**Product:** hand-operated hydraulic shop press, floor-standing, 20-ton class

**Who needs it and why**
- Small garages, farm workshops and repair shops that fit bearings and bushes and straighten shafts.
- They press a few times a day, seldom at full force, often with no power or air nearby.

**What it must do**
- Press with 196 kN (20 t).
- Take work up to 430 mm wide and 750 mm tall.
- Leave at least 70 mm of pressing travel, whatever the height of the work.
- Need no more than 500 N at the hand at full force.
- Return by itself when the pressure is released.
- Show the pressure while pressing. The gauge connection is G1/4 to EN 837-1, to suit our service gauges.
- Protect itself: no more than 115% of rated force, however hard it is pumped.

**Size and mass**
- Floor space 750 x 650 mm with the handle taken out; height 1,650 mm at most.
- Stands free, not bolted down, and must not tip while being pumped at full force.
- Target mass 70 kg, so that two people can move it.

**Environment**
- Unheated workshops: damp, oil, grit, knocks.

**Delivery**
- Shipped in flat boxes. The buyer puts it together with ordinary hand tools.

**Business**
- 3,000 a year.
- Factory cost €300 at most, including everything needed to press.

**Who makes it**
- Our own steel fabrication and turning shop.
- Welding hours are the bottleneck.
- There is no money for deep-drawing tools or large stamping dies.

**Design reasoning**

**Where 196 kN goes**

The pressing force should close on itself inside the frame, so that the floor carries only weight. A C-shaped frame gives the best access, but for work 430 mm wide its post stands about 315 mm from the line of force and must bear 62 kNm. It also opens under load and tilts the tool against the bore. With a post on each side, the posts mostly pull and the cross-members see about 26 kNm. I choose two posts, a beam on top and a movable bed.

For the power unit I weigh a cylinder hung from the beam, with a separate pump, against an upright bottle jack. The hung cylinder keeps the pump still, but needs a hose, couplings and a mounting of its own for pump and tank. The €300 decides: one jack with its own pump and tank. It must stay upright to draw oil, so it stands on a carriage and pushes up against the beam. The ram stays put, and the jack, gauge and handle travel down with the carriage. Two springs lift it again.

**Reaching every height**

The bed rests on two pins in seven pairs of holes, 128 mm apart. The opening above the loose press plates is 827 mm at the lowest holes. The ram's stroke is 150 mm, so an unlucky height could leave only 22 mm for pressing. A screw in the ram's head adds 60 mm: 150 + 60 - 128 = 82 mm. It also saves pumping, as each stroke gives only 0.6 mm.

**Frame sections**

Each post carries 98 kN. I fold it from 6 mm S355 cold-forming plate, 100 wide and 52 deep, open inward, which leaves 484 mm between the posts. Through a 23 mm pin hole, 819 mm² remain: 120 MPa. The pull lies 10 mm off the centroid there and adds 159 MPa at the flange's edge, so 279 MPa in all. A 4 mm wall would raise that by half, past the 355 MPa yield.

Beam and bed are pairs of 100 x 48 mm channel, 600 long, with their backs to the posts. On the bed, 98 kN x 270 mm over the bare pair's 73 cm³ gives 362 MPa, which yields. A 12 mm doubler on each web brings it to 259 MPa. The beam gets a 20 mm thrust plate welded underneath, which brings its middle to 243 MPa, and a rib on that plate leads the ram's force into the webs. Eight M16 bolts hold the beam, each with 24.5 kN in shear if they share evenly.

The bed pins are 22 mm 42CrMo4, hardened to 36 HRC. Each end takes 49 kN about 7.5 mm outside the middle of the post's flange: roughly 350 MPa in bending.

The press plates span 102 mm between the bed's channels. If one takes the full force at its middle, it sees 98 kN x 51 mm / 6,667 mm³ = 750 MPa. That calls for 450 HB wear plate, 20 mm thick; at 15 mm it would see 1,333 MPa and yield. Structural steel would have to be about 34 mm.

The feet reach 420 mm forward, toward the handle, and 225 mm back, as pumping could otherwise tip the press. At worst the foot on the handle's side carries half the weight and 63% of the push on its tip, about 700 N, 393 mm in front of the nearest bolt. That is 275 Nm, and 40 x 4 mm angle would see 234 MPa beside the bolt hole, which is its yield. With 50 x 4 mm angle, 2,300 mm³ remain there: 120 MPa, or about 155 as an angle also bends askew, even if the braces don't help. A second set of holes lets the same foot fit either side.

**Pressure against arm strength**

A 60 mm bore needs 69.3 MPa. A 50 mm bore would need 100 MPa, above the 800 bar of the seal I can buy. With a 12 mm plunger the area ratio is 25, so the plunger needs 7,840 N. Its pin sits 25 mm from the link's pin and the grip 504 mm: 7,840 x 25 / 504 = 389 N before friction. A 14 mm plunger would pump faster but need 529 N.

The cylinder is 42CrMo4, 75 mm outside: 316 MPa of hoop stress in the plain wall. Spanner flats thin it to 5 mm where the last 6 mm of stroke are held, so the stress there is about 450 MPa, reckoned as a 70 mm tube. The steel must therefore be quenched and tempered, to yield at 650 MPa or more. At 150 mm the seal uncovers a 1.5 mm bypass, 4 mm before the piston would meet the top nut, so pumping on can't load the nut.

A spring-loaded poppet on a 2 mm seat opens at 73 MPa, or 105% of rated pressure. It is set on each jack and then capped. A ball under a hand screw releases the pressure. The handle's notched end turns that screw, so no second tool is needed.

**Getting back up**

Jack and carriage weigh about 180 N, and I estimate 145 N of seal drag. Two springs of 5 mm wire, 45 mm across with 41 coils, have a rate of about 2.4 N/mm. Wound with about 49 N of initial tension, worth 20 mm of stretch, and stretched 57 mm with the jack closed, they pull about 185 N each. They hang from the top of the beam, because they must also stretch another 214 mm when ram and screw are right out.

**Made with few welds and cheap tools**

Beam and bed are sawn stock channel, drilled in jigs. The posts are laser-cut and folded, and only then drilled through both flanges, so that the pin holes line up. Plates are laser-cut. The frame is bolted, which suits the flat boxes and spares welding hours; of the large pieces only the beam, bed halves, carriage and crossbar are welded, in jigs.

The jack's base is sand-cast ductile iron. Milling it from solid would start from a 9 kg block. Casting asks for draft and fillets, and the oil ways must be straight drillings, two of them plugged with a ball and a set screw. The tank is spun over a former, as there is no deep-drawing tool. Ram, screw, nut and barrel are turned. Frame pieces are powder coated and the bed pins zinc plated against damp. Bolts, balls, seals, clevis pins, gauge and its fittings are bought.

**Order of assembly**

In the factory, valves and plugs go into the base, then cylinder, ram, tank and top nut, then plunger and lever. The jack is filled, bled and its overload valve set before the cap goes in.

The frame starts with crossbar, posts, feet and braces. The bed pins follow, and the bed is bolted together round the posts. The carriage is lowered in from above and rests on a block on the bed, the jack is screwed to it with its handle over the long ends of both feet, and the beam closes the top. The other way round the press could tip, and the assembly sheet must warn of that. Springs, handle and press plates come last.

**Check against the brief**

- Force 196 kN: to be tested with a proof load. By calculation the posts work at 279 of 355 MPa, but the bed pins press on the rims of their holes with 49 kN / (22 x 6 mm²) = 371 MPa, so these may bed in a little. If the proof load widens them, the pins must grow to 25 mm, for 327 MPa, and the posts be reckoned again.
- Work 430 x 750 mm: met, 484 x 827 mm.
- Pressing travel 70 mm: met, 82 mm at the worst height.
- Hand force 500 N: met, 389 N with the handle level and about 400 N pushed straight down with it fully up, which leaves 100 N for friction.
- Self-return: missed, as the springs' end loops may break. Their pull of about 370 N against an estimated 325 N is still to be tested.
- Gauge port G1/4: met. Rated force reads 693 bar on a 1,000 bar dial.
- Overload 115%: met, set to 105%. Hard pumping brings it to 109% at most: 0.1 mm of lift adds 8 N to the spring's 230 N and already passes far more oil than the pump's 1.7 cm³ a stroke.
- Floor space and height: met, 688 x 645 mm and 1,499 mm. The handle reaches some 110 mm past the feet when fitted.
- Tipping: met. Pushed square to the fully raised handle, about 170 N points forward at 1.5 m height and 290 N down, 0.4 m in front of the posts. On feet reaching 295 mm each way that would make 284 Nm against about 280 Nm from the press's own weight, and tip it. With 420 mm forward, 950 N x 0.42 m = 399 Nm stand against some 315, with 100 N of friction making the push a quarter stronger. Pushed straight down, 389 N acts 57 mm in front of the feet, only 22 Nm.
- Mass 70 kg: missed, about 97 kg. Posts weigh 25 kg, channels 24, plates and doublers 17, jack and carriage 18. Thinner steel would yield, so I keep the force. Without bed, press plates and pins (12 + 5 + 6 + 2 = 25 kg) about 72 kg remain to be carried: will the buyer accept that?
- Hand-tool assembly: to be tested. The buyer's joints are bolts, screws and hooks, but each spring must be drawn over its bar against about 185 N.
- Flat boxes: met for the frame, whose deepest piece, the beam, is 126 mm; the carriage and the jack, 134 and 238 mm tall, need a deeper box, which the buyer has yet to agree to.
- Damp, grit and knocks: to be tested. The frame is coated, but ram and plunger are bare steel with only an oil film on them, and no wipers keep grit from their O-rings. If they rust or score, they need hard chrome and wipers; if knocks harm the gauge on its elbow, it needs a guard.
- Cost €300 and 3,000 a year: not costed. The self-contained jack, stock sections and bolted frame serve both, but prices and welding hours must be added up before release.

Weak spots, both still open:
- At full stroke the ram is guided over only 34.5 mm, the price of a short jack. How hard an off-centre load presses piston and nut there must be worked out; if they would gall, the nut needs a longer guide.
- With ram and screw both right out, the springs' end loops work at nearly all that the wire bears, by estimate. A loop that breaks lets go about 185 + 214 x 2.4 = 700 N at head height, so the springs need screwed-in end plugs with hooks, at some cost; rate and length must be worked out anew, and the first sample must show that hooks and coils keep their shape.

The model below still has the springs with plain end loops. No press may be released until they are changed and the ram's guide is proved by that sum; the mass and the deeper box wait only for the buyer's answer.

design.py (build123d, millimetres) builds the pieces and their assembly, and ends with product, the parts list, where each made piece names the folder of its shop programs. Its other words: bodies: what moves as one, the first standing still; joins: how the copies of a body hold; joints: a tree, each at 0 in the pose drawn; stops: copies that meet at the end of a range; loops: pins that close a linkage; followers: pushed along until they touch; springs: their two ends; order: each copy with the way it comes from, and how far; show: about six seconds of the product at work; carries: the load of its use; yearly: how many are made in a year; spec: the ratings, loads, sizes and flows of such a product. Part 1 of 2:

FILE: design.py
"""20-ton hydraulic shop press: a bolted H-frame with a bottle jack on a spring-hung carriage."""
from math import acos, atan2, copysign, cos, degrees, hypot, radians, sin, sqrt, tan

from build123d import *


RATED_N = 196000
EDGE, PLATE_R = 1, 2  # usual chamfer; corners of cut plates

# Frame
HEIGHT, WIDTH = 1499, 588  # width over the uprights
CHANNEL_W, CHANNEL_H, CHANNEL_T = 100, 48, 7
UPRIGHT_H, UPRIGHT_T, UPRIGHT_R = 52, 6, 8
UPRIGHT_Z = 10  # the uprights stand clear of the floor
PIN_X, PIN_HOLE, PIN_Z, PIN_PITCH, PIN_LEVELS = 270, 23, 67, 128, 7
BEAM_L, BEAM_HOLE, BEAM_BOLT_X, BEAM_BOLT_PITCH = 600, 17, 268, 46  # heads and nuts lie clear of the channels' roots
BEAM_GAP = CHANNEL_W + 1  # the coated beam drops over the uprights, and its bolts draw their flanges out to it
THRUST_W, THRUST_T = 200, 20
RIB_H, RIB_T = 90, 20  # leads the ram's force from the thrust plate into the beam's webs
RING_D, RING_T, RING_H, RING_FLARE = 60, 5, 6, 3
SPRING_X, BAR_D, BAR_SUNK = 196, 12, 15  # the springs hang from the top of the beam, so that they are long enough for ram and saddle screw
FOOT_L, FOOT_AHEAD, FOOT_W, FOOT_T = 645, 97.5, 50, 4  # the feet's middle lies ahead of the uprights, so that pumping can't tip the press
FOOT_HOLE, FOOT_BOLT_Y, FOOT_BOLT_Z = 11, 27, 25
BRACE_W, BRACE_T, BRACE_Y, BRACE_Z, BRACE_END = 25, 3, 135, 179, 15
BRACE_OUT, BRACE_CRANK_AT, BRACE_BEND, BRACE_R = 11, (25, 170), 45, 6  # bowed out round the bed's ends at its lowest hole
CROSSBAR_W, CROSSBAR_T = 30, 3
END_PLATE_L, END_PLATE_T = CHANNEL_W - 2 * (UPRIGHT_T + UPRIGHT_R), 3  # between the upright's bends
DEPTH = BEAM_GAP + 2 * CHANNEL_H
BEAM_Z = HEIGHT - CHANNEL_W / 2
THRUST_Z = HEIGHT - CHANNEL_W - THRUST_T
BAR_Z = HEIGHT - BAR_SUNK
WEB_X = WIDTH / 2 - UPRIGHT_T
CROSSBAR_L = 2 * (WEB_X - END_PLATE_T)
BRACE_SPAN = hypot(BRACE_Y - FOOT_BOLT_Y, BRACE_Z - FOOT_BOLT_Z)
BRACE_L = BRACE_SPAN + 2 * BRACE_END
BRACE_CRANKS = list(zip(BRACE_CRANK_AT, (BRACE_OUT, FOOT_T - BRACE_OUT)))

# Bed
BED_LEVEL = 3  # holes counted from 0 at the floor
BED_L, BED_PIN_D, BED_PIN_L = 600, 22, 300  # the bed still spans its pins with one end two holes higher
DOUBLER_L, DOUBLER_W, DOUBLER_T = 300, 90, 12  # on the back of each web, against sag and twist under the rated force
BED_GAP, TIE_X, TIE_HOLE, SPACER_D = 102, 218, 15, 22
TIE_WASHER = (15, 44, 3)  # bore, outside, thickness; the rims guide the bed between the uprights
SPACER_L = BED_GAP - 2 * TIE_WASHER[2]
PLATE_W, PLATE_T, PLATE_X = 100, 20, (-67, 96)  # either plate alone bears the rated force
BED_PIN_Z = PIN_Z + BED_LEVEL * PIN_PITCH - (PIN_HOLE - BED_PIN_D) / 2
BED_Z = BED_PIN_Z + BED_PIN_D / 2 + CHANNEL_W / 2

# Carriage
JACK_H = 238  # closed
CARRIAGE_L, CARRIAGE_W, CARRIAGE_H, CARRIAGE_R = 480, 90, 45, 6
CARRIAGE_T = 3
SEAT_L, SEAT_W, SEAT_T = 166, 160, 6
NOSE_D, NOSE_OUT = 26, 65
NOSE_HEAD, NOSE_HEAD_H, NOSE_PLAY = 36, 10, 0.1  # the head spreads the force on the seat
SEAT_SCREW, SEAT_SCREW_L, SEAT_SCREW_X, SEAT_SCREW_Y = 8, 16, 54, 57  # two screws keep the jack on its seat
GUIDE_W, GUIDE_T, GUIDE_X, GUIDE_LAP, GUIDE_L, GUIDE_BEND, GUIDE_R = 38, 4, 206, 20, 86, 30, 10
GUIDE_CRANKS = [(GUIDE_LAP, (BED_GAP - CARRIAGE_W) / 2)]
EYE_WIRE, EYE_R, EYE_LEG = 6, 9, 12
# With the jack closed the springs still pull more than the carriage's weight and the seals' drag
SPRING_D, SPRING_WIRE, SPRING_COILS = 45, 5, 41  # wound wide, so that their full loops bear the pull with ram and saddle screw right out
SPRING_WOUND_IN = 20
NOSE_L = NOSE_OUT + CARRIAGE_H
JACK_Z = THRUST_Z - JACK_H
CARRIAGE_TOP = JACK_Z - SEAT_T
CARRIAGE_Z = CARRIAGE_TOP - CARRIAGE_H / 2
SPRING_Z = CARRIAGE_TOP + EYE_LEG + EYE_R - EYE_WIRE / 2 - SPRING_WIRE / 2
SPRING_L = BAR_Z + BAR_D / 2 + SPRING_WIRE / 2 - SPRING_Z
SPRING_FREE = SPRING_COILS * SPRING_WIRE + 2 * (SPRING_D - SPRING_WIRE) - SPRING_WOUND_IN

# Jack base; the jack's heights count from its underside
SOLE_LEFT, SOLE_FRONT, SOLE_BACK, SOLE_T, SOLE_R = -65, -84, 66, 10, 14
COLLAR_D, BODY_H, DRAFT, CAST_R, CORNER_R = 124, 36, 2, 3, 5
BLOCK_X, BLOCK_FRONT = (-13, 36), -80  # valve block
PUMP_X, PUMP_Y, PUMP_BOSS = 76, 2, 36
FORK_W, FORK_ROOT, FORK_BACK, SLOT_END, SLOT_FLOOR = 25, 23, 43, 22, 14
GUSSET_ANGLES, GUSSET_R = (-122, -35), 16
SHELL_Z, SHOULDER_D = 38, 115
SPIGOT_D, SPIGOT_TOP, SPIGOT_GROOVE = 109.3, 48, (104.6, 41, 45)  # a groove is (diameter, from, to)
FLOOR_Z, FLOOR_RELIEF = 26, (76, 27.5, 31.5)  # below the relief the thread's core centres the copper ring
PORT_THREAD, PORT_PITCH, PORT_FLOOR, PORT_TAPPED = 24, 1.5, 21, 12.5  # pump port
GALLERY_Z, VALVE_Z, WAY_D, SUCTION_D = 8, 20, 5, 8  # oil ways; the suction way lets a deburring tool down to its gallery
SUCTION_Y, DELIVERY_Y, INLET_Y, OUTLET_X = PUMP_Y - 5.5, PUMP_Y + 5.5, PUMP_Y - 3.5, 20
CHECK_BALL, CHECK_SEAT, CHECK_POCKET, INLET_Z, OUTLET_Z = 6, 4.2, 9, 15, 13  # inlet and outlet valves
KEEPER_D, KEEPER_L, KEEPER_KEY = 10, 6, 5  # cages the outlet ball; oil passes in the corners of its hexagon
KEEPER_HEAD, KEEPER_HEAD_H, KEEPER_RELIEF = 13, 1.5, (8.5, -1.5, 0)  # the head tightens on the cylinder's floor, beside the piston's pad
RELEASE_BALL, BALL_LIFT = 7, 3
RELEASE_X, RELEASE_Y, RELEASE_FEED_Y, RELEASE_DRAIN_Y = 24, -37.5, -15, -41
OVERLOAD_Y, OVERLOAD_SEAT, OVERLOAD_FEED_Y, OVERLOAD_DRAIN_Y = -38, 2, -26, -43
GAUGE_FEED_X, RESERVOIR_R = -22, 46
G14, G14_PITCH, G14_CORE, G14_DEPTH = 13.16, 1.337, 11.8, 16  # gauge port: G1/4 to EN 837-1, sealed on its flat floor
GAUGE_RING = (5.2, 11, 1.5)
PLUG_D, PLUG_PITCH, PLUG_L, PLUG_SUNK = 8, 1.25, 8, 0.5  # each gallery is shut by a ball, which a set screw drives onto its seat
PUMP_FACE = PUMP_X + PUMP_BOSS / 2
POINT = tan(radians(31))  # a drill's point, per mm of radius

# Cylinder, ram, top nut, shell
BORE, STROKE, OVERRUN = 60, 150, 4  # the bypass opens at the stroke's end, before the piston meets the top nut
CYLINDER_D, CYLINDER_L, CYLINDER_PITCH, FOOT_THREAD_L = 75, 180, 2, 22  # M75x2 at the foot
TOP_THREAD, TOP_RELIEF, BYPASS_D, FLATS_L = 70, (67, 161, 166), 1.5, 12  # M70x2; below it, flats for the top nut's spanner
CYLINDER_RING = (64, 72, 2.5)  # bore, outside, thickness
RAM_D, RAM_L, PISTON_H, RUN = 48, 198, 30, 0.06  # ram and piston count from the cylinder's floor; RUN: running clearance
PAD_D, PAD_H, PISTON_NOSE_D, PISTON_GROOVE, CUP_H = 20, 2.5, 57, (50, 5.5, 13.5), 7
RAM_BORE, RAM_SEAT, RAM_SEAT_L, PRESS_FIT = 35, 36, 15, 0.05  # the ram is hollow and breathes along the saddle screw's thread; the piston is pressed into its foot
SADDLE_THREAD, SADDLE_PITCH, SADDLE_L, SADDLE_OUT = 33, 3.5, 92, 60
SADDLE_D, TOMMY_D, TOMMY_Z = 46, 5, 4  # holes for a tommy bar, below the saddle ring
STOP_WASHER, STOP_SCREW, STOP_SCREW_L = (11, 34, 3), 10, 20  # on the saddle screw's tail; it meets the end of the ram's thread
NUT_Z, NUT_SKIRT_D, NUT_SKIRT_H, NUT_FLANGE_D, NUT_FLANGE_H, NUT_H, NUT_AF = 194, 78, 19, 85, 3, 30, 70
NUT_GROOVE = (53.1, 21, 25)  # a light squeeze, so that the springs push the ram home
SHELL_D, SHELL_T, SHELL_STRAIGHT, SHELL_SEAT_D, SHELL_SEAT_L, SHELL_MOUTH = 114, 2.5, 134, 109.4, 12, 78.4
GASKET = (78.3, 86, 2.5)
FILL_D, FILL_Z = 8, 112
STUD_D, STUD_L, STUD_HEAD, STUD_HEAD_H = 6, 5, 11, 2
BAIL_WIRE, BAIL_REACH, BAIL_R, BAIL_EYE_R, BAIL_EYE = 4, 100, 30, 5.5, 270
CYLINDER_Z = FLOOR_Z + CYLINDER_RING[2]
RAM_TRAVEL, RAM_TAPPED = STROKE + OVERRUN, SADDLE_L - SADDLE_OUT
BYPASS_Z = PISTON_GROOVE[2] - CUP_H + 1 + STROKE + BYPASS_D / 2 - CYLINDER_RING[2]  # just above the seal's lip at full stroke
NUT_DEPTH = FLOOR_Z + PISTON_H + RAM_TRAVEL - NUT_Z
NUT_RELIEF = (TOP_THREAD + 1, NUT_DEPTH - 4, NUT_DEPTH)
SHELL_H = NUT_Z + NUT_SKIRT_H - GASKET[2] - SHELL_Z
SADDLE_H = JACK_H - FLOOR_Z - RAM_L
BAIL_X = SHELL_D / 2 + STUD_L / 2
BAIL_HANG = degrees(acos(SHELL_D / 2 / hypot(BAIL_REACH, BAIL_EYE_R) + BAIL_WIRE / 2 / hypot(BAIL_REACH, BAIL_EYE_R)) + atan2(BAIL_EYE_R, BAIL_REACH))

# Pump
PLUNGER_D, PLUNGER_L, PLUNGER_GROOVE = 12, 43, (8.7, -36, -32)
HEAD_D, HEAD_H, HEAD_PIN = 17, 27, 18
BARREL_D, BARREL_L, BARREL_AF, BARREL_HEX, BARREL_TIP, BARREL_DEPTH = 22, 50, 27, (18, 27), 3.5, 45
BARREL_RELIEF, BARREL_RING = (21.6, 15, 18), (16.2, 22, 2)
PIVOT_D, PIVOT_HOLE = 8, 8.1
LINK_L, LINK_W, LINK_T, LINK_NOSE, LINK_LEAN, CHEEK_GAP = 69, 16, 8, 5, 2, 9  # nearly upright, so that it hardly pushes the plunger aside
SOCKET_D, SOCKET_BORE, SOCKET_L, SOCKET_TAIL, SOCKET_AXIS, SOCKET_ARM = 26.9, 21.1, 85, 10, 25, 25  # from the link's pin
CHEEK_T, CHEEK_L, CHEEK_DROP, CHEEK_R = 3, 48, 10, 8
HANDLE_D, HANDLE_T, HANDLE_L, HANDLE_DROOP, NOTCH_W, NOTCH_L = 20, 3.5, 560, 6, 4, 6  # wall and notches
GRIP_D, GRIP_L, GRIP_END, GRIP_HOLE, GRIP_BORE = 28, 100, 4, 12, 19.6
BARREL_Z = PORT_FLOOR + BARREL_RING[2]
PLUNGER_PIN = Vector(PUMP_X, PUMP_Y, BARREL_Z + BARREL_L + HEAD_PIN)
LINK_TOP = PLUNGER_PIN + SOCKET_ARM * Vector(0, cos(radians(HANDLE_DROOP)), sin(radians(HANDLE_DROOP)))
LINK_FOOT = LINK_TOP + LINK_L * Vector(0, sin(radians(LINK_LEAN)), -cos(radians(LINK_LEAN)))
HANDLE_RISE = degrees(acos((LINK_NOSE + (LINK_W + HEAD_D) / 2) / SOCKET_ARM))  # the link's nose meets the plunger's head
CHEEK_TOP = SOCKET_AXIS - sqrt(SOCKET_D**2 - CHEEK_GAP**2) / 2

# Release and overload valves
RELEASE_THREAD, RELEASE_D, RELEASE_L, RELEASE_TIP, RELEASE_PIN = 10, 12, 49, (6.5, 5), 45
RELEASE_RELIEF, RELEASE_GROOVE, CROSS_PIN_D, CROSS_PIN_L = (8.5, 16, 18.5), (8.7, 22, 24.7), 3, 20
ADJUSTER_THREAD, ADJUSTER_D, ADJUSTER_L, SCREW_SLOT = 14, 15, 15, (1.5, 1.5)  # the chamber behind it has room for the holder of the seat's drill
ADJUSTER_RELIEF, ADJUSTER_GROOVE, FINE_PITCH = (12.5, 6, 7.5), (11.7, 9, 11.7), 1
CAP_H, CAP_T, CAP_SUNK = 4, 0.75, 1  # pressed in over the adjuster once that is set; it can't be taken out whole
POPPET_D, POPPET_NECK, POPPET_COLLAR, POPPET_STEM, POPPET_LIFT = 11.5, 5, (4, 5.5), 5.6, 1.5  # the collar stays clear of the chamber's floor as the seat beds in
OVERLOAD_SPRING_D, OVERLOAD_WIRE, OVERLOAD_COILS, OVERLOAD_L, OVERLOAD_FREE = 10, 2, 4, 16, 18.9  # opens at 73 MPa
RELEASE_GLAND, ADJUSTER_GLAND, RELEASE_MOUTH, ADJUSTER_MOUTH = 19.5, 14.5, 15.5, 17.5  # depth of the bores that the O-rings run in, and the countersinks that lead them in
STOP_PIN_L, STOP_PIN_Z = 26, NOTCH_L - CROSS_PIN_D / 2  # across the socket's tail; the handle's notches seat on it
RELEASE_SIT = sqrt(RELEASE_BALL**2 - WAY_D**2) / 2  # from a seat's edge to the ball's centre
CHECK_SIT = sqrt(CHECK_BALL**2 - CHECK_SEAT**2) / 2
PLUG_SIT = sqrt(CHECK_BALL**2 - WAY_D**2) / 2
PLUG_BALL_X = PUMP_FACE - PLUG_SUNK - PLUG_L - CHECK_BALL / 2
RELEASE_TIP_Y = RELEASE_Y - RELEASE_SIT - RELEASE_BALL / 2
ADJUSTER_Y = OVERLOAD_Y - POPPET_COLLAR[1] - OVERLOAD_L

# Gauge
GAUGE_X, GAUGE_D, GAUGE_DEPTH, GAUGE_BACK, GAUGE_STEM, GAUGE_RISE = -112, 100, 32, 12, 19, 68
ELBOW_D, ELBOW_H, ADAPTER_AF, ADAPTER_L = 14.5, 17, 21, 23
NIPPLE_D, NIPPLE_COLLAR, GLAND_L, GLAND_HEAD = 8, 3, 15.5, 8  # the elbow is set upright; then its gland screw presses the collar on the copper ring
NPT14, NPT14_PITCH, NPT14_L = 13.7, 1.411, 10  # between elbow, adapter and gauge: 1/4-18 NPT
DIAL_D, DIAL_Y = GAUGE_D - 9, GAUGE_BACK - GAUGE_DEPTH + 7
WINDOW = (DIAL_D + 2, 4 - DIAL_Y, 6 - DIAL_Y)  # lies in a groove of the bezel
GAUGE_FLOOR = G14_DEPTH - COLLAR_D / 2
GLAND_X = GAUGE_FLOOR - GAUGE_RING[2] - NIPPLE_COLLAR - GLAND_L
ADAPTER_Z = VALVE_Z + ELBOW_H
GAUGE_Z = ADAPTER_Z + ADAPTER_L + 2


def way(at, along, d, depth, **more):
    """A drilled hole, its depth to the drill's shoulder; more: tap, pitch, tap_depth, ream, countersink, or flat for a flat floor."""
    return dict(at=at, along=along, d=d, depth=depth, **more)


def pivot(at, along, through):
    return way(at, along, PIVOT_HOLE - 0.3, through + 2, ream=PIVOT_HOLE)


def seat_depth(edge, pocket, seat):
    """How deep a ball's pocket is drilled for its cone to meet the seat's hole at this depth."""
    return edge - (pocket - seat) / 2 * POINT


UP, DOWN, FRONT, BACK, LEFT, RIGHT = (0, 0, 1), (0, 0, -1), (0, -1, 0), (0, 1, 0), (-1, 0, 0), (1, 0, 0)
TOP_WAYS = {
    "suction": way((RESERVOIR_R, SUCTION_Y, SPIGOT_TOP), DOWN, SUCTION_D, SPIGOT_TOP - GALLERY_Z),
    "release drain": way((RELEASE_X, RELEASE_DRAIN_Y, SPIGOT_TOP), DOWN, WAY_D, SPIGOT_TOP - VALVE_Z),
    "overload drain": way((0, OVERLOAD_DRAIN_Y, SPIGOT_TOP), DOWN, WAY_D, SPIGOT_TOP - VALVE_Z),
    "release feed": way((RELEASE_X, RELEASE_FEED_Y, FLOOR_Z), DOWN, WAY_D, FLOOR_Z - VALVE_Z + 3),
    "overload feed": way((0, OVERLOAD_FEED_Y, FLOOR_Z), DOWN, WAY_D, FLOOR_Z - VALVE_Z + 3),
    "gauge feed": way((GAUGE_FEED_X, 0, FLOOR_Z), DOWN, WAY_D, FLOOR_Z - VALVE_Z + 3),
    "outlet pocket": way((OUTLET_X, DELIVERY_Y, FLOOR_Z), DOWN, CHECK_POCKET, seat_depth(FLOOR_Z - OUTLET_Z, CHECK_POCKET, CHECK_SEAT), tap=KEEPER_D, pitch=FINE_PITCH, tap_depth=KEEPER_L + 2),
    "outlet seat": way((OUTLET_X, DELIVERY_Y, FLOOR_Z), DOWN, CHECK_SEAT, FLOOR_Z - GALLERY_Z),
    "inlet pocket": way((PUMP_X, INLET_Y, PORT_FLOOR), DOWN, CHECK_POCKET, seat_depth(PORT_FLOOR - INLET_Z, CHECK_POCKET, CHECK_SEAT)),
    "inlet seat": way((PUMP_X, INLET_Y, PORT_FLOOR), DOWN, CHECK_SEAT, PORT_FLOOR - GALLERY_Z),
    "pump outlet": way((PUMP_X, DELIVERY_Y, PORT_FLOOR), DOWN, WAY_D, PORT_FLOOR - GALLERY_Z),
}
RELEASE_PORT, OVERLOAD_PORT = (RELEASE_X, BLOCK_FRONT, VALVE_Z), (0, BLOCK_FRONT, VALVE_Z)
GAUGE_PORT = way((-COLLAR_D / 2, 0, VALVE_Z), RIGHT, G14_CORE, G14_DEPTH, tap=G14, pitch=G14_PITCH, tap_depth=G14_DEPTH - 2.3, flat=True)
GALLERIES = {"suction": (SUCTION_Y, RESERVOIR_R), "delivery": (DELIVERY_Y, OUTLET_X)}  # y, and the x that it leads to
PLUG_POCKET = seat_depth(PUMP_FACE - PLUG_BALL_X + PLUG_SIT, 6.8, WAY_D)
SIDE_WAYS = {
    **{name + " plug": way((PUMP_FACE, y, GALLERY_Z), LEFT, 6.8, PLUG_POCKET, tap=PLUG_D, pitch=PLUG_PITCH, tap_depth=10.5) for name, (y, _) in GALLERIES.items()},
    **{name + " gallery": way((PLUG_BALL_X, y, GALLERY_Z), LEFT, WAY_D, PLUG_BALL_X - x + 3) for name, (y, x) in GALLERIES.items()},
    "release gland": way(RELEASE_PORT, BACK, RELEASE_D - 0.2, RELEASE_GLAND, ream=RELEASE_D, countersink=RELEASE_MOUTH),
    "release chamber": way(RELEASE_PORT, BACK, RELEASE_THREAD - FINE_PITCH, seat_depth(RELEASE_Y - BLOCK_FRONT, RELEASE_THREAD - FINE_PITCH, WAY_D), tap=RELEASE_THREAD, pitch=FINE_PITCH, tap_depth=34, gland=RELEASE_GLAND),
    "release seat": way((RELEASE_X, -RESERVOIR_R, VALVE_Z), BACK, WAY_D, RELEASE_FEED_Y + RESERVOIR_R),
    "overload gland": way(OVERLOAD_PORT, BACK, ADJUSTER_D - 0.2, ADJUSTER_GLAND, ream=ADJUSTER_D, countersink=ADJUSTER_MOUTH),
    "overload chamber": way(OVERLOAD_PORT, BACK, ADJUSTER_THREAD - FINE_PITCH, seat_depth(OVERLOAD_Y - BLOCK_FRONT, ADJUSTER_THREAD - FINE_PITCH, OVERLOAD_SEAT), tap=ADJUSTER_THREAD, pitch=FINE_PITCH, tap_depth=25, gland=ADJUSTER_GLAND),
    "overload seat": way((0, -RESERVOIR_R, VALVE_Z), BACK, OVERLOAD_SEAT, OVERLOAD_FEED_Y + RESERVOIR_R),
    "gauge way": way(GAUGE_PORT["at"], RIGHT, WAY_D, COLLAR_D / 2 + GAUGE_FEED_X),
    "link pivot": pivot((PUMP_X + FORK_W / 2, LINK_FOOT.Y, LINK_FOOT.Z), LEFT, FORK_W),
}

# Holes in the frame's pieces; sawn sections lie along z
UPRIGHT_HOLES = (
    [way((CHANNEL_W / 2, WIDTH / 2 - PIN_X, PIN_Z + k * PIN_PITCH), LEFT, PIN_HOLE, CHANNEL_W + 1) for k in range(PIN_LEVELS)]
    + [way((CHANNEL_W / 2, WIDTH / 2 - BEAM_BOLT_X, BEAM_Z + s * BEAM_BOLT_PITCH / 2), LEFT, BEAM_HOLE, CHANNEL_W + 1) for s in (-1, 1)]
    + [way((s * FOOT_BOLT_Y, 0, z), BACK, FOOT_HOLE, UPRIGHT_T + 1) for s in (-1, 1) for z in (FOOT_BOLT_Z, BRACE_Z)])
BEAM_HOLES = [way((s * BEAM_BOLT_PITCH / 2, 0, z), BACK, BEAM_HOLE, CHANNEL_T + 1) for s in (-1, 1) for z in (-BEAM_BOLT_X, BEAM_BOLT_X)]
BED_HOLES = [way((0, 0, z), BACK, TIE_HOLE, CHANNEL_T + 1) for z in (-TIE_X, TIE_X)]
FOOT_HOLES = [way((0, FOOT_BOLT_Z, ahead + s * z), RIGHT, FOOT_HOLE, FOOT_T + 1)
              for ahead in (-FOOT_AHEAD, FOOT_AHEAD) for s in (-1, 1) for z in (FOOT_BOLT_Y, BRACE_Y)]  # two sets, so that the same foot fits either side

END_PLATE_HOLES = [(s * FOOT_BOLT_Y, 0, FOOT_HOLE) for s in (-1, 1)]  # x, y, diameter
CARRIAGE_HOLES = [way((0, s * CARRIAGE_H / 2, 0), (0, -s, 0), d, CARRIAGE_T + 1) for s, d in ((-1, NOSE_D), (1, NOSE_HEAD))]
SEAT_SCREWS = [(s * SEAT_SCREW_X, s * SEAT_SCREW_Y, 0) for s in (-1, 1)]
SEAT_HOLES = [way(p, UP, SEAT_SCREW + 1, SEAT_T + 1, countersink=18) for p in SEAT_SCREWS]
BRACE_HOLES = [way((x, y - BRACE_T / 2, 0), BACK, FOOT_HOLE, BRACE_T + 1) for x, y in ((BRACE_END, 0), (BRACE_END + BRACE_SPAN, FOOT_T))]

# Holes in the jack's pieces
SOLE_HOLES = [way(p, UP, 6.8, SOLE_T + 5, tap=SEAT_SCREW, pitch=1.25, tap_depth=SOLE_T + 3) for p in SEAT_SCREWS]
BYPASS = way((CYLINDER_D / 2, 0, BYPASS_Z), LEFT, BYPASS_D, 9)  # leads to the reservoir; it also lets the room above the piston breathe
TOMMY_HOLES = [way((x * SADDLE_D / 2, y * SADDLE_D / 2, TOMMY_Z), (-x, -y, 0), TOMMY_D, 8) for x, y, _ in (LEFT, RIGHT, FRONT, BACK)]
STOP_HOLE = way((0, 0, -SADDLE_L), UP, 8.5, STOP_SCREW_L + 4, tap=STOP_SCREW, pitch=1.5, tap_depth=STOP_SCREW_L)
SOCKET_HOLE = way((SOCKET_D / 2, 0, STOP_PIN_Z), LEFT, CROSS_PIN_D, SOCKET_D + 1)
FILL_HOLE = way((0, SHELL_D / 2, FILL_Z), FRONT, FILL_D, 2 * SHELL_T)
CROSS_HOLE = way((RELEASE_D / 2, 0, RELEASE_PIN), LEFT, CROSS_PIN_D, RELEASE_D + 1)
PLUNGER_HOLE = pivot((LINK_T / 2, 0, HEAD_PIN), LEFT, LINK_T)
LINK_HOLES = [pivot((x, 0, LINK_T / 2), DOWN, LINK_T) for x in (0, LINK_L)]
CHEEK_HOLES = [pivot((x, 0, CHEEK_T), DOWN, CHEEK_T) for x in (0, -SOCKET_ARM)]

# Turned outlines as (diameter, z), without their grooves
BED_PIN = [(BED_PIN_D - 4, -BED_PIN_L / 2), (BED_PIN_D, 2 - BED_PIN_L / 2), (BED_PIN_D, BED_PIN_L / 2 - 2), (BED_PIN_D - 4, BED_PIN_L / 2)]
NOSE = [(d - NOSE_PLAY, z) for d, z in ((NOSE_D - 2 * EDGE, 0), (NOSE_D, EDGE), (NOSE_D, NOSE_L - NOSE_HEAD_H), (NOSE_HEAD, NOSE_L - NOSE_HEAD_H), (NOSE_HEAD, NOSE_L))]
SPIGOT = [(SPIGOT_D, SHELL_Z), (SPIGOT_D, SPIGOT_TOP - 1.5), (SPIGOT_D - 1.2, SPIGOT_TOP)]
CYLINDER = [(CYLINDER_D - 3, 0), (CYLINDER_D, 1.5), (CYLINDER_D, TOP_RELIEF[1]), (TOP_THREAD, TOP_RELIEF[1]), (TOP_THREAD, CYLINDER_L - 1.5), (TOP_THREAD - 3, CYLINDER_L)]
CYLINDER_BORE = [(BORE, 0), (BORE, CYLINDER_L - 4), (BORE + 3, CYLINDER_L)]  # with a lead-in for the seal
PISTON = [(PAD_D, 0), (PAD_D, PAD_H), (PISTON_NOSE_D - 2, PAD_H), (PISTON_NOSE_D, PAD_H + 1), (PISTON_NOSE_D, PISTON_GROOVE[2]), (BORE - RUN, PISTON_GROOVE[2]),
          (BORE - RUN, PISTON_H), (RAM_SEAT + PRESS_FIT, PISTON_H), (RAM_SEAT + PRESS_FIT, PISTON_H + RAM_SEAT_L - 3), (RAM_SEAT - 1, PISTON_H + RAM_SEAT_L - 1)]
RAM = [(RAM_D - RUN, PISTON_H), (RAM_D - RUN, RAM_L - 2), (RAM_D - 1.5, RAM_L)]
RAM_FOOT = [(RAM_SEAT + 1, PISTON_H), (RAM_SEAT, PISTON_H + 0.5), (RAM_SEAT, PISTON_H + RAM_SEAT_L)]
RING_MOUTH = [(RING_D - 2 * (RING_T - RING_FLARE), 0), (RING_D - 2 * RING_T, RING_FLARE)]
SADDLE = [(SADDLE_THREAD - 5, -SADDLE_L), (SADDLE_THREAD, 2.5 - SADDLE_L), (SADDLE_THREAD, 0), (SADDLE_D, 0), (SADDLE_D, SADDLE_H - 2), (SADDLE_D - 4, SADDLE_H)]
SADDLE_RELIEF = (SADDLE_THREAD - 4.6, -6, 0)
NUT = [(NUT_SKIRT_D - 2 * EDGE, 0), (NUT_SKIRT_D, EDGE), (NUT_SKIRT_D, NUT_SKIRT_H), (NUT_FLANGE_D, NUT_SKIRT_H), (NUT_FLANGE_D, NUT_SKIRT_H + NUT_FLANGE_H - 2),
       (NUT_FLANGE_D - 4, NUT_SKIRT_H + NUT_FLANGE_H), (NUT_SKIRT_D, NUT_SKIRT_H + NUT_FLANGE_H), (NUT_SKIRT_D, NUT_H - 3), (NUT_AF - 1, NUT_H)]
NUT_BORE = [(TOP_THREAD, 0), (TOP_THREAD, NUT_DEPTH), (RAM_D, NUT_DEPTH), (RAM_D, NUT_H)]
BARREL = [(BARREL_D, 0), (BARREL_D, BARREL_TIP), (PORT_THREAD, BARREL_TIP + 1), (PORT_THREAD, BARREL_HEX[0]), (BARREL_AF + 5, BARREL_HEX[0]),
          (BARREL_AF + 5, BARREL_HEX[1]), (BARREL_D, BARREL_HEX[1]), (BARREL_D, BARREL_L - EDGE), (BARREL_D - 2 * EDGE, BARREL_L)]
PLUNGER = [(PLUNGER_D - 1.5, -PLUNGER_L), (PLUNGER_D - RUN, 1.5 - PLUNGER_L), (PLUNGER_D - RUN, 0), (HEAD_D, 0), (HEAD_D, HEAD_H - 2), (HEAD_D - 4, HEAD_H)]
RELEASE = [(RELEASE_TIP[0], 0), RELEASE_TIP, (RELEASE_THREAD - 1.5, RELEASE_TIP[1]), (RELEASE_THREAD, RELEASE_TIP[1] + 0.75), (RELEASE_THREAD, RELEASE_RELIEF[2]),
           (RELEASE_D - 2 * RUN, RELEASE_RELIEF[2]), (RELEASE_D - 2 * RUN, RELEASE_L)]
ADJUSTER = [(ADJUSTER_THREAD - 1.5, 0), (ADJUSTER_THREAD, 0.75), (ADJUSTER_THREAD, ADJUSTER_RELIEF[2]), (ADJUSTER_D - 2 * RUN, ADJUSTER_RELIEF[2]), (ADJUSTER_D - 2 * RUN, ADJUSTER_L)]
POPPET = [(OVERLOAD_SEAT / 2, -OVERLOAD_SEAT / 4 / tan(radians(30))), (POPPET_NECK, (POPPET_NECK - OVERLOAD_SEAT) / 2 / tan(radians(30))), (POPPET_NECK, POPPET_COLLAR[0]),
          (POPPET_D, POPPET_COLLAR[0]), (POPPET_D, POPPET_COLLAR[1]), (POPPET_STEM, POPPET_COLLAR[1]), (POPPET_STEM, POPPET_COLLAR[1] + OVERLOAD_L - POPPET_LIFT)]
KEEPER = [(KEEPER_D - 1.5, -KEEPER_L), (KEEPER_D, 0.75 - KEEPER_L), (KEEPER_D, 0), (KEEPER_HEAD, 0), (KEEPER_HEAD, KEEPER_HEAD_H)]
STUD = [(STUD_D, 0), (STUD_D, STUD_L), (STUD_HEAD, STUD_L), (STUD_HEAD, STUD_L + STUD_HEAD_H - 0.5), (STUD_HEAD - 1, STUD_L + STUD_HEAD_H)]
SHELL_SEAT = [(SHELL_SEAT_D + 1.4, 0), (SHELL_SEAT_D, 2), (SHELL_SEAT_D, SHELL_SEAT_L)]
BARREL_MOUTH = [(PLUNGER_D, BARREL_L - 1.5), (PLUNGER_D + 1, BARREL_L)]  # lead-in for the seal
FILL_PLUG = [(6, -7), (FILL_D + 2.5, -4), (FILL_D + 2.5, -SHELL_T - 0.2), (FILL_D + 1, -SHELL_T - 0.2), (FILL_D + 1, 0), (14, 0), (14, 2), (12, 3)]

ON = (Align.CENTER, Align.CENTER, Align.MIN)


def turned(outline):
    """The solid of a turned outline."""
    with BuildPart() as part:
        with BuildSketch(Plane.XZ):
            Polygon((0, outline[0][1]), *[(d / 2, z) for d, z in outline], (0, outline[-1][1]), align=None)
        revolve(axis=Axis.Z)
    return part.part


def tube(bore, d, length, z=0):
    with BuildPart() as part:
        with BuildSketch(Plane.XY.offset(z)):
            Circle(d / 2)
            if bore:
                Circle(bore / 2, mode=Mode.SUBTRACT)
        extrude(amount=length)
    return part.part


def cut(solid):
    add(solid, mode=Mode.SUBTRACT)


def groove(d, z0, z1):
    cut(tube(d, d + 20, z1 - z0, z0))


def recess(d, z0, z1):
    cut(tube(0, d, z1 - z0, z0))


def drill(holes):
    """Cuts drilled holes with their points, threads at the major diameter."""
    for hole in holes:
        d, depth = hole.get("ream", hole["d"]), hole["depth"]
        mouth = [(hole["tap"], -1), (hole["tap"], hole["tap_depth"]), (d, hole["tap_depth"])] if "tap" in hole else [(d, -1)]
        if "countersink" in hole:
            mouth = [(hole["countersink"], 0), (d, (hole["countersink"] - d) / 2)]
        cut(Plane(hole["at"], z_dir=hole["along"]) * turned([*mouth, (d, depth), *([] if "flat" in hole else [(0.02, depth + d / 2 * POINT)])]))


def plate(length, width, thickness, holes=()):
    with BuildPart() as part:
        with BuildSketch():
            RectangleRounded(length, width, PLATE_R)
            for x, y, d in holes:
                with Locations((x, y)):
                    Circle(d / 2, mode=Mode.SUBTRACT)
        extrude(amount=thickness)
    return part.part


def channel(length, holes):
    with BuildPart() as part:
        with BuildSketch():
            Rectangle(CHANNEL_W, CHANNEL_H, align=(Align.CENTER, Align.MIN))
            with Locations((0, CHANNEL_T)):
                Rectangle(CHANNEL_W - 2 * CHANNEL_T, CHANNEL_H, align=(Align.CENTER, Align.MIN), mode=Mode.SUBTRACT)
        extrude(amount=length / 2, both=True)
        drill(holes)
    return part.part


def angle(leg, wall, length, holes=()):
    with BuildPart() as part:
        with BuildSketch():
            Rectangle(leg, wall, align=Align.MIN)
            Rectangle(wall, leg, align=Align.MIN)
        extrude(amount=length / 2, both=True)
        drill(holes)
    return part.part


def joggle(step, bend, r):
    """The straight between the two bends of a joggle, and how far the joggle reaches along the strip."""
    slope = (step - 2 * r * (1 - cos(radians(bend)))) / sin(radians(bend))
    return slope, 2 * r * sin(radians(bend)) + slope * cos(radians(bend))


def joggled(w, t, length, cranks, bend, r):
    """A flat bar along x; a crank is (the x where it starts, its step toward +y)."""
    with BuildPart() as part:
        with BuildLine():
            end = Vector()
            for x, step in cranks:
                turn = bend if step > 0 else -bend
                flat = Line(end, (x, end.Y))
                out = JernArc(flat @ 1, flat % 1, r, turn)
                slope = PolarLine(out @ 1, joggle(abs(step), bend, r)[0], turn)
                end = JernArc(slope @ 1, slope % 1, r, -turn) @ 1
            Line(end, (length, end.Y))
        with BuildSketch(Plane.YZ):
            Rectangle(t, w)
        sweep()
    return part.part


def flats(z, length):
    """What is milled away round the hexagon that the jack's spanner fits."""
    with BuildPart() as waste:
        with BuildSketch(Plane.XY.offset(z)):
            Circle(NUT_FLANGE_D / 2)
            RegularPolygon(NUT_AF / 2, 6, major_radius=False, mode=Mode.SUBTRACT)
        extrude(amount=length)
    return waste.part


# ---- Frame and bed
def make_upright():
    with BuildPart() as upright:
        with BuildSketch(Plane.XY.offset(UPRIGHT_Z)):
            with Locations((0, UPRIGHT_H)):
                RectangleRounded(CHANNEL_W, 2 * UPRIGHT_H, UPRIGHT_R + UPRIGHT_T)
            offset(amount=-UPRIGHT_T, mode=Mode.SUBTRACT)
            Rectangle(CHANNEL_W, UPRIGHT_H, align=(Align.CENTER, Align.MIN), mode=Mode.INTERSECT)
        extrude(amount=HEIGHT - UPRIGHT_Z)
        drill(UPRIGHT_HOLES)
    return upright.part


def make_beam_channel():
    return channel(BEAM_L, BEAM_HOLES)


def make_bed_channel():
    return channel(BED_L, BED_HOLES)


def make_bed_doubler():
    return plate(DOUBLER_L, DOUBLER_W, DOUBLER_T)


def make_thrust_plate():
    return plate(THRUST_W, DEPTH, THRUST_T)


def make_beam_rib():
    return plate(BEAM_GAP, RIB_H, RIB_T)


def make_saddle_ring():
    with BuildPart() as ring:
        add(tube(RING_D - 2 * RING_T, RING_D, RING_H))
        cut(turned(RING_MOUTH))
    return ring.part


def make_spring_bar():
    return tube(0, BAR_D, BEAM_GAP, -BEAM_GAP / 2)


def make_foot():
    return angle(FOOT_W, FOOT_T, FOOT_L, FOOT_HOLES)


def make_brace():
    with BuildPart() as brace:
        add(joggled(BRACE_W, BRACE_T, BRACE_L, BRACE_CRANKS, BRACE_BEND, BRACE_R))
        drill(BRACE_HOLES)
    return brace.part


def make_crossbar():
    return angle(CROSSBAR_W, CROSSBAR_T, CROSSBAR_L)


def make_end_plate():
    return plate(END_PLATE_L, CROSSBAR_W, END_PLATE_T, END_PLATE_HOLES)


def make_bed_spacer():
    return tube(TIE_HOLE, SPACER_D, SPACER_L, -SPACER_L / 2)


def make_bed_pin():
    return turned(BED_PIN)


def make_press_plate():
    return plate(PLATE_W, DEPTH, PLATE_T)


# ---- Carriage
def make_carriage_bar():
    with BuildPart() as box:
        with BuildSketch():
            RectangleRounded(CARRIAGE_W, CARRIAGE_H, CARRIAGE_R)
            offset(amount=-CARRIAGE_T, mode=Mode.SUBTRACT)
        extrude(amount=CARRIAGE_L / 2, both=True)
        drill(CARRIAGE_HOLES)  # the pressing pin drops through from above and is welded with its head hard against the seat
    return box.part


def make_jack_seat():
    with BuildPart() as seat:
        add(plate(SEAT_L, SEAT_W, SEAT_T))
        drill(SEAT_HOLES)
    return seat.part


def make_pressing_pin():
    return turned(NOSE)


def make_guide():
    return joggled(GUIDE_W, GUIDE_T, GUIDE_L, GUIDE_CRANKS, GUIDE_BEND, GUIDE_R)


def make_spring_eye():
    with BuildPart() as eye:
        with BuildLine(Plane.YZ):
            Line((-EYE_R, 0), (-EYE_R, EYE_LEG))
            JernArc((-EYE_R, EYE_LEG), (0, 1), EYE_R, -180)
            Line((EYE_R, EYE_LEG), (EYE_R, 0))
        with BuildSketch(), Locations((0, -EYE_R)):
            Circle(EYE_WIRE / 2)
        sweep()
    return eye.part


def make_return_spring():
    return tube(SPRING_D - 2 * SPRING_WIRE, SPRING_D, SPRING_L)

# ---- Jack
def base_casting():
    """The base's cast shape, up to the shell's shoulder."""
    fork_in, fork_out, front = PUMP_X - FORK_W / 2, PUMP_X + FORK_W / 2, PUMP_Y - PUMP_BOSS / 2
    with BuildPart() as sole:
        with BuildSketch(), Locations((SOLE_LEFT, SOLE_FRONT)):
            RectangleRounded(PUMP_FACE - SOLE_LEFT, SOLE_BACK - SOLE_FRONT, SOLE_R, align=Align.MIN)
        extrude(amount=SHELL_Z + 1, taper=DRAFT)
    with BuildPart() as gusset:
        Cone(GUSSET_R, 1.5, BODY_H - CAST_R, align=ON)
        Cylinder(GUSSET_R, SOLE_T, align=ON)
        fillet(gusset.faces().filter_by(Plane.XY).sort_by(Axis.Z)[1].inner_wires()[0].edges(), CAST_R)
    with BuildPart() as base:
        with BuildSketch() as plan:  # collar, valve block, pump boss and the link's fork
            Circle(COLLAR_D / 2)
            with Locations((BLOCK_X[0], BLOCK_FRONT)):
                Rectangle(BLOCK_X[1] - BLOCK_X[0], -BLOCK_FRONT, align=Align.MIN)
            Polygon((0, front), (PUMP_FACE + 10, front), (PUMP_FACE + 10, front + PUMP_BOSS), (fork_out, front + PUMP_BOSS), (fork_out, FORK_BACK),
                    (fork_in, FORK_BACK), (fork_in, FORK_ROOT), (0, FORK_ROOT), align=None)
            fillet(plan.vertices().filter_by(lambda v: not PUMP_Y < v.Y < FORK_ROOT + 1), CORNER_R)
            fillet(plan.vertices().filter_by(lambda v: PUMP_Y < v.Y < FORK_ROOT + 1), CAST_R)
        extrude(amount=BODY_H, taper=DRAFT)
        fillet(base.edges().group_by(Axis.Z)[-1], CAST_R)
        Cylinder(COLLAR_D, SOLE_T, align=ON)
        fillet(base.faces().filter_by(Plane.XY).sort_by(Axis.Z)[1].inner_wires()[0].edges(), CAST_R)
        with Locations(*[Rot(0, 0, a) * Pos(COLLAR_D / 2 - 4, 0) for a in GUSSET_ANGLES]):
            add(gusset.part)
        add(turned([(COLLAR_D - 4, BODY_H - 2), (SHOULDER_D, SHELL_Z)]))
        add(sole.part, mode=Mode.INTERSECT)
    return base.part

def make_jack_base():
    with BuildPart() as base:
        add(base_casting())
        add(turned(SPIGOT))
        groove(*SPIGOT_GROOVE)
        recess(CYLINDER_D, FLOOR_Z, SPIGOT_TOP)
        recess(*FLOOR_RELIEF)
        with Locations((PUMP_X, PUMP_Y)):
            recess(PORT_THREAD - PORT_PITCH, PORT_FLOOR, BODY_H)
            recess(PORT_THREAD, BODY_H - PORT_TAPPED, BODY_H)
        with BuildSketch(Plane.XY.offset(SLOT_FLOOR)), Locations((PUMP_X, FORK_BACK)):
            SlotCenterToCenter(2 * (FORK_BACK - SLOT_END), CHEEK_GAP, rotation=90)
        extrude(amount=BODY_H, mode=Mode.SUBTRACT)
        drill([*TOP_WAYS.values(), GAUGE_PORT, *SIDE_WAYS.values(), *SOLE_HOLES])
    return base.part


def make_cylinder():
    with BuildPart() as cylinder:
        add(turned(CYLINDER))
        cut(turned(CYLINDER_BORE))
        groove(*TOP_RELIEF)
        cut(flats(TOP_RELIEF[1] - FLATS_L, FLATS_L))
        drill([BYPASS])
    return cylinder.part


def make_piston():
    with BuildPart() as piston:
        add(turned(PISTON))
        groove(*PISTON_GROOVE)
    return piston.part


def make_ram():
    with BuildPart() as ram:
        add(turned(RAM))
        recess(RAM_BORE, PISTON_H, RAM_L - RAM_TAPPED)
        recess(SADDLE_THREAD, RAM_L - RAM_TAPPED, RAM_L)
        cut(turned(RAM_FOOT))
    return ram.part


def make_saddle_screw():
    with BuildPart() as screw:
        add(turned(SADDLE))
        groove(*SADDLE_RELIEF)
        drill([STOP_HOLE, *TOMMY_HOLES])
    return screw.part


def make_top_nut():
    with BuildPart() as nut:
        add(turned(NUT))
        cut(flats(NUT_SKIRT_H + NUT_FLANGE_H, NUT_H))
        cut(turned(NUT_BORE))
        recess(*NUT_RELIEF)
        recess(*NUT_GROOVE)
    return nut.part


def make_shell():
    with BuildPart() as shell:
        with BuildSketch(Plane.XZ):
            for r, mode in ((SHELL_D / 2, Mode.ADD), (SHELL_D / 2 - SHELL_T, Mode.SUBTRACT)):
                Rectangle(2 * r, SHELL_STRAIGHT, align=(Align.CENTER, Align.MIN), mode=mode)
                with Locations((0, SHELL_STRAIGHT)):
                    Circle(r, mode=mode)
            with Locations((SHELL_MOUTH / 2, 0)):
                Rectangle(SHELL_D, SHELL_H, align=Align.MIN, mode=Mode.INTERSECT)
        revolve(axis=Axis.Z)
        cut(turned(SHELL_SEAT))
        drill([FILL_HOLE])
    return shell.part


def make_bail_stud():
    return turned(STUD)


def make_bail():
    with BuildPart() as bail:  # the eyes lie on the x axis, the bow toward +y
        with BuildLine() as path:
            FilletPolyline(*[(x, y, BAIL_EYE_R) for x, y in ((-BAIL_X, 0), (-BAIL_X, BAIL_REACH), (BAIL_X, BAIL_REACH), (BAIL_X, 0))], radius=BAIL_R)
            for x in (-BAIL_X, BAIL_X):
                add(Edge.make_circle(BAIL_EYE_R, Plane((x, 0, 0), (0, 0, 1), (1, 0, 0)), 0, BAIL_EYE))
        with BuildSketch(Plane(path.wire() @ 0, z_dir=path.wire() % 0)):
            Circle(BAIL_WIRE / 2)
        sweep(path=path.wire())
    return bail.part


def make_fill_plug():
    return turned(FILL_PLUG)


def make_pump_barrel():
    with BuildPart() as barrel:
        with BuildSketch():
            RegularPolygon(BARREL_AF / 2, 6, major_radius=False)
        extrude(amount=BARREL_L)
        add(turned(BARREL), mode=Mode.INTERSECT)
        groove(*BARREL_RELIEF)
        drill([way((0, 0, BARREL_L), DOWN, PLUNGER_D, BARREL_DEPTH), way((0, 0, 0), UP, WAY_D, BARREL_L - BARREL_DEPTH)])
        cut(turned(BARREL_MOUTH))
    return barrel.part


def make_plunger():
    with BuildPart() as plunger:
        add(turned(PLUNGER))
        groove(*PLUNGER_GROOVE)
        with Locations(*[(s * (LINK_T + HEAD_D) / 2, 0, 0) for s in (-1, 1)]):
            Box(HEAD_D, HEAD_D, HEAD_H, align=ON, mode=Mode.SUBTRACT)  # flats between the socket's cheeks
        drill([PLUNGER_HOLE])
    return plunger.part


def make_link():
    with BuildPart() as link:
        with BuildSketch():
            with Locations((LINK_L / 2, 0)):
                SlotCenterToCenter(LINK_L, LINK_W)
            with Locations((LINK_L, LINK_NOSE / 2)):
                SlotCenterToCenter(LINK_NOSE, LINK_W, rotation=90)
        extrude(amount=LINK_T / 2, both=True)
        drill(LINK_HOLES)
    return link.part


def make_handle_socket():
    with BuildPart() as socket:
        add(tube(SOCKET_BORE, SOCKET_D, SOCKET_L))
        drill([SOCKET_HOLE])
    return socket.part


def make_socket_cheek():
    with BuildPart() as cheek:
        with BuildSketch() as side, Locations((SOCKET_TAIL, -CHEEK_DROP)):
            Rectangle(CHEEK_L, CHEEK_DROP + CHEEK_TOP, align=(Align.MAX, Align.MIN))
            fillet(side.vertices().group_by(Axis.Y)[0], CHEEK_R)
        extrude(amount=CHEEK_T)
        drill(CHEEK_HOLES)
    return cheek.part


def make_handle():
    with BuildPart() as handle:
        add(tube(HANDLE_D - 2 * HANDLE_T, HANDLE_D, HANDLE_L))
        with BuildSketch(Plane.YZ):  # notches turn the release screw
            SlotOverall(2 * NOTCH_L, NOTCH_W, rotation=90)
        extrude(amount=HANDLE_D, both=True, mode=Mode.SUBTRACT)
    return handle.part


def make_grip():
    with BuildPart() as grip:  # the handle's end meets z = 0
        add(tube(GRIP_HOLE, GRIP_D, GRIP_L, GRIP_END - GRIP_L))
        fillet(grip.faces().sort_by(Axis.Z)[-1].outer_wire().edges(), 3)
        recess(GRIP_BORE, GRIP_END - GRIP_L, 0)
    return grip.part


def make_ball_keeper():
    with BuildPart() as keeper:
        add(turned(KEEPER))
        groove(*KEEPER_RELIEF)
        with BuildSketch():
            RegularPolygon(KEEPER_KEY / 2, 6, major_radius=False)
        extrude(amount=KEEPER_L, both=True, mode=Mode.SUBTRACT)
    return keeper.part


def make_release_screw():
    with BuildPart() as screw:
        add(turned(RELEASE))
        groove(*RELEASE_RELIEF)
        groove(*RELEASE_GROOVE)
        drill([CROSS_HOLE])
    return screw.part


def make_overload_adjuster():
    with BuildPart() as screw:
        add(turned(ADJUSTER))
        groove(*ADJUSTER_RELIEF)
        groove(*ADJUSTER_GROOVE)
        with Locations((0, 0, ADJUSTER_L - SCREW_SLOT[1])):
            Box(2 * ADJUSTER_D, *SCREW_SLOT, align=ON, mode=Mode.SUBTRACT)
    return screw.part


def make_overload_poppet():
    return turned(POPPET)


def make_overload_spring():
    return tube(OVERLOAD_SPRING_D - 2 * OVERLOAD_WIRE, OVERLOAD_SPRING_D, OVERLOAD_L)


# ---- Bought parts
HEXAGONS = {10: (16, 6.4, 8.4), 14: (21, 8.8, 12.8), 16: (24, 10, 14.8)}  # across flats, head, nut


def hexagon(af, h, bore=0):
    with BuildPart() as part:
        with BuildSketch():
            RegularPolygon(af / 2, 6, major_radius=False)
        extrude(amount=h)
        add(turned([(af, 0), (1.16 * af, 0.062 * af), (1.16 * af, h - 0.062 * af), (af, h)]), mode=Mode.INTERSECT)
        if bore:
            Hole(bore / 2)
    return part.part


def make_bolt(d, length):
    with BuildPart() as bolt:
        add(hexagon(*HEXAGONS[d][:2]))
        add(turned([(d - 1.2, -length), (d, 0.6 - length), (d, 0)]))
    return bolt.part


def make_countersunk_screw(d, length):
    with BuildPart() as screw:
        add(turned([(0.8 * d, -length), (d, 0.1 * d - length), (d, -0.62 * d), (2.24 * d, 0)]))
        with BuildSketch():
            RegularPolygon(0.625 * d / 2, 6, major_radius=False)
        extrude(amount=-0.44 * d, mode=Mode.SUBTRACT)
    return screw.part


def make_cap_screw(d, length):
    with BuildPart() as screw:
        add(Pos(0, 0, d) * make_socket_screw(1.6 * d, d, 0.8 * d, d / 2))
        add(turned([(0.8 * d, -length), (d, 0.1 * d - length), (d, 0)]))
    return screw.part


def make_cup_plug():
    with BuildPart() as cup:
        add(turned([(ADJUSTER_D - 1, 0), (ADJUSTER_D + PRESS_FIT, 0.5), (ADJUSTER_D + PRESS_FIT, CAP_H)]))
        recess(ADJUSTER_D - 2 * CAP_T, CAP_T, CAP_H)
    return cup.part


def make_nut(d):
    return hexagon(HEXAGONS[d][0], HEXAGONS[d][2], d)


def make_o_ring(bore, cord):
    with BuildPart() as ring:
        Torus((bore + cord) / 2, cord / 2)
    return ring.part


def make_ball(d):
    with BuildPart() as ball:
        Sphere(d / 2)
    return ball.part


def make_piston_seal():
    r, R, lip = PISTON_GROOVE[0] / 2, BORE / 2, 0.5
    with BuildPart() as seal:  # heel on z = 0; drawn free, the lips toward -z
        with BuildSketch(Plane.XZ):
            Polygon((r - lip, 0), (r - lip, 1 - CUP_H), (r + 1.2, -CUP_H), ((r + R) / 2, -CUP_H / 2),
                    (R - 1.2, -CUP_H), (R + lip, 1 - CUP_H), (R, -CUP_H / 2), (R, 0), align=None)
        revolve(axis=Axis.Z)
    return seal.part


def make_socket_screw(d, length, key, key_depth):
    with BuildPart() as screw:
        add(tube(0, d, -length))
        with BuildSketch():
            RegularPolygon(key / 2, 6, major_radius=False)
        extrude(amount=-key_depth, mode=Mode.SUBTRACT)
    return screw.part


def make_clevis_pin(length):
    with BuildPart() as pin:
        add(turned([(PIVOT_D - 1.6, -length), (PIVOT_D, 2 - length), (PIVOT_D, 0), (14, 0), (14, 2), (12, 3)]))
        with Locations(Plane.XZ), Locations((0, 3.5 - length)):
            Hole(1)
    return pin.part


def make_split_pin():
    with BuildPart() as pin:  # along y, through a pin on the z axis, its legs opened
        with BuildSketch(Plane.XZ):
            Circle(0.875)
        extrude(amount=PIVOT_D / 2 + 0.6, both=True)
        with Locations((0, PIVOT_D / 2 + 1.8)):
            Torus(1.3, 0.5)
        with Locations(*[Pos(0, -PIVOT_D / 2) * Rot(0, 0, a) for a in (-30, 30)]):
            Box(0.85, 8, 1.5, align=(Align.CENTER, Align.MAX, Align.CENTER))
    return pin.part


def make_spring_pin(length):
    with BuildPart() as pin:  # drawn free; it closes in its hole
        add(tube(CROSS_PIN_D - 0.9, CROSS_PIN_D + 0.3, length, -length / 2))
        Box(CROSS_PIN_D, 1, length, align=(Align.MIN, Align.CENTER, Align.CENTER), mode=Mode.SUBTRACT)
    return pin.part


def make_back_up_ring():
    with BuildPart() as ring:
        add(tube(PLUNGER_GROOVE[0], PLUNGER_D, -1.3))
        Box(PLUNGER_D, 0.2, 4, align=(Align.MIN, Align.CENTER, Align.CENTER), mode=Mode.SUBTRACT)
    return ring.part

def make_elbow():
    leg, tip = GLAND_X - GLAND_HEAD - 1 - GAUGE_X, GAUGE_FLOOR - GAUGE_RING[2] - GAUGE_X
    with BuildPart() as elbow:  # the corner at the origin, one leg along x and one along z
        add(Plane.YZ * turned([(ELBOW_D, 0), (ELBOW_D, leg), (NIPPLE_D, leg), (NIPPLE_D, tip - NIPPLE_COLLAR), (GAUGE_RING[1], tip - NIPPLE_COLLAR), (GAUGE_RING[1], tip)]))
        add(turned([(14, -10), (19, -7), (19, ELBOW_H - 6), (16, ELBOW_H - 5), (16, ELBOW_H - 1), (NPT14, ELBOW_H - 1), (NPT14, ELBOW_H + NPT14_L)]))
        cut(Plane.YZ * tube(0, 3, tip))
        cut(tube(0, WAY_D, ELBOW_H + NPT14_L + 3, -3))
    return elbow.part


def make_gland_screw():
    with BuildPart() as screw:
        add(hexagon(ADAPTER_AF, GLAND_HEAD))
        add(tube(0, G14, -GLAND_L))
        recess(NIPPLE_D + 0.2, -GLAND_L, GLAND_HEAD)
    return screw.part


def make_gauge_stem():
    with BuildPart() as stem:
        Box(GAUGE_STEM, GAUGE_STEM, GAUGE_RISE, align=ON)
        cut(Plane.XZ * Pos(0, GAUGE_RISE) * tube(0, GAUGE_D - 2, 2 * GAUGE_STEM, -GAUGE_STEM))
        add(tube(0, NPT14, -NPT14_L - 2))
        recess(3, -NPT14_L - 2, 2)
    return stem.part
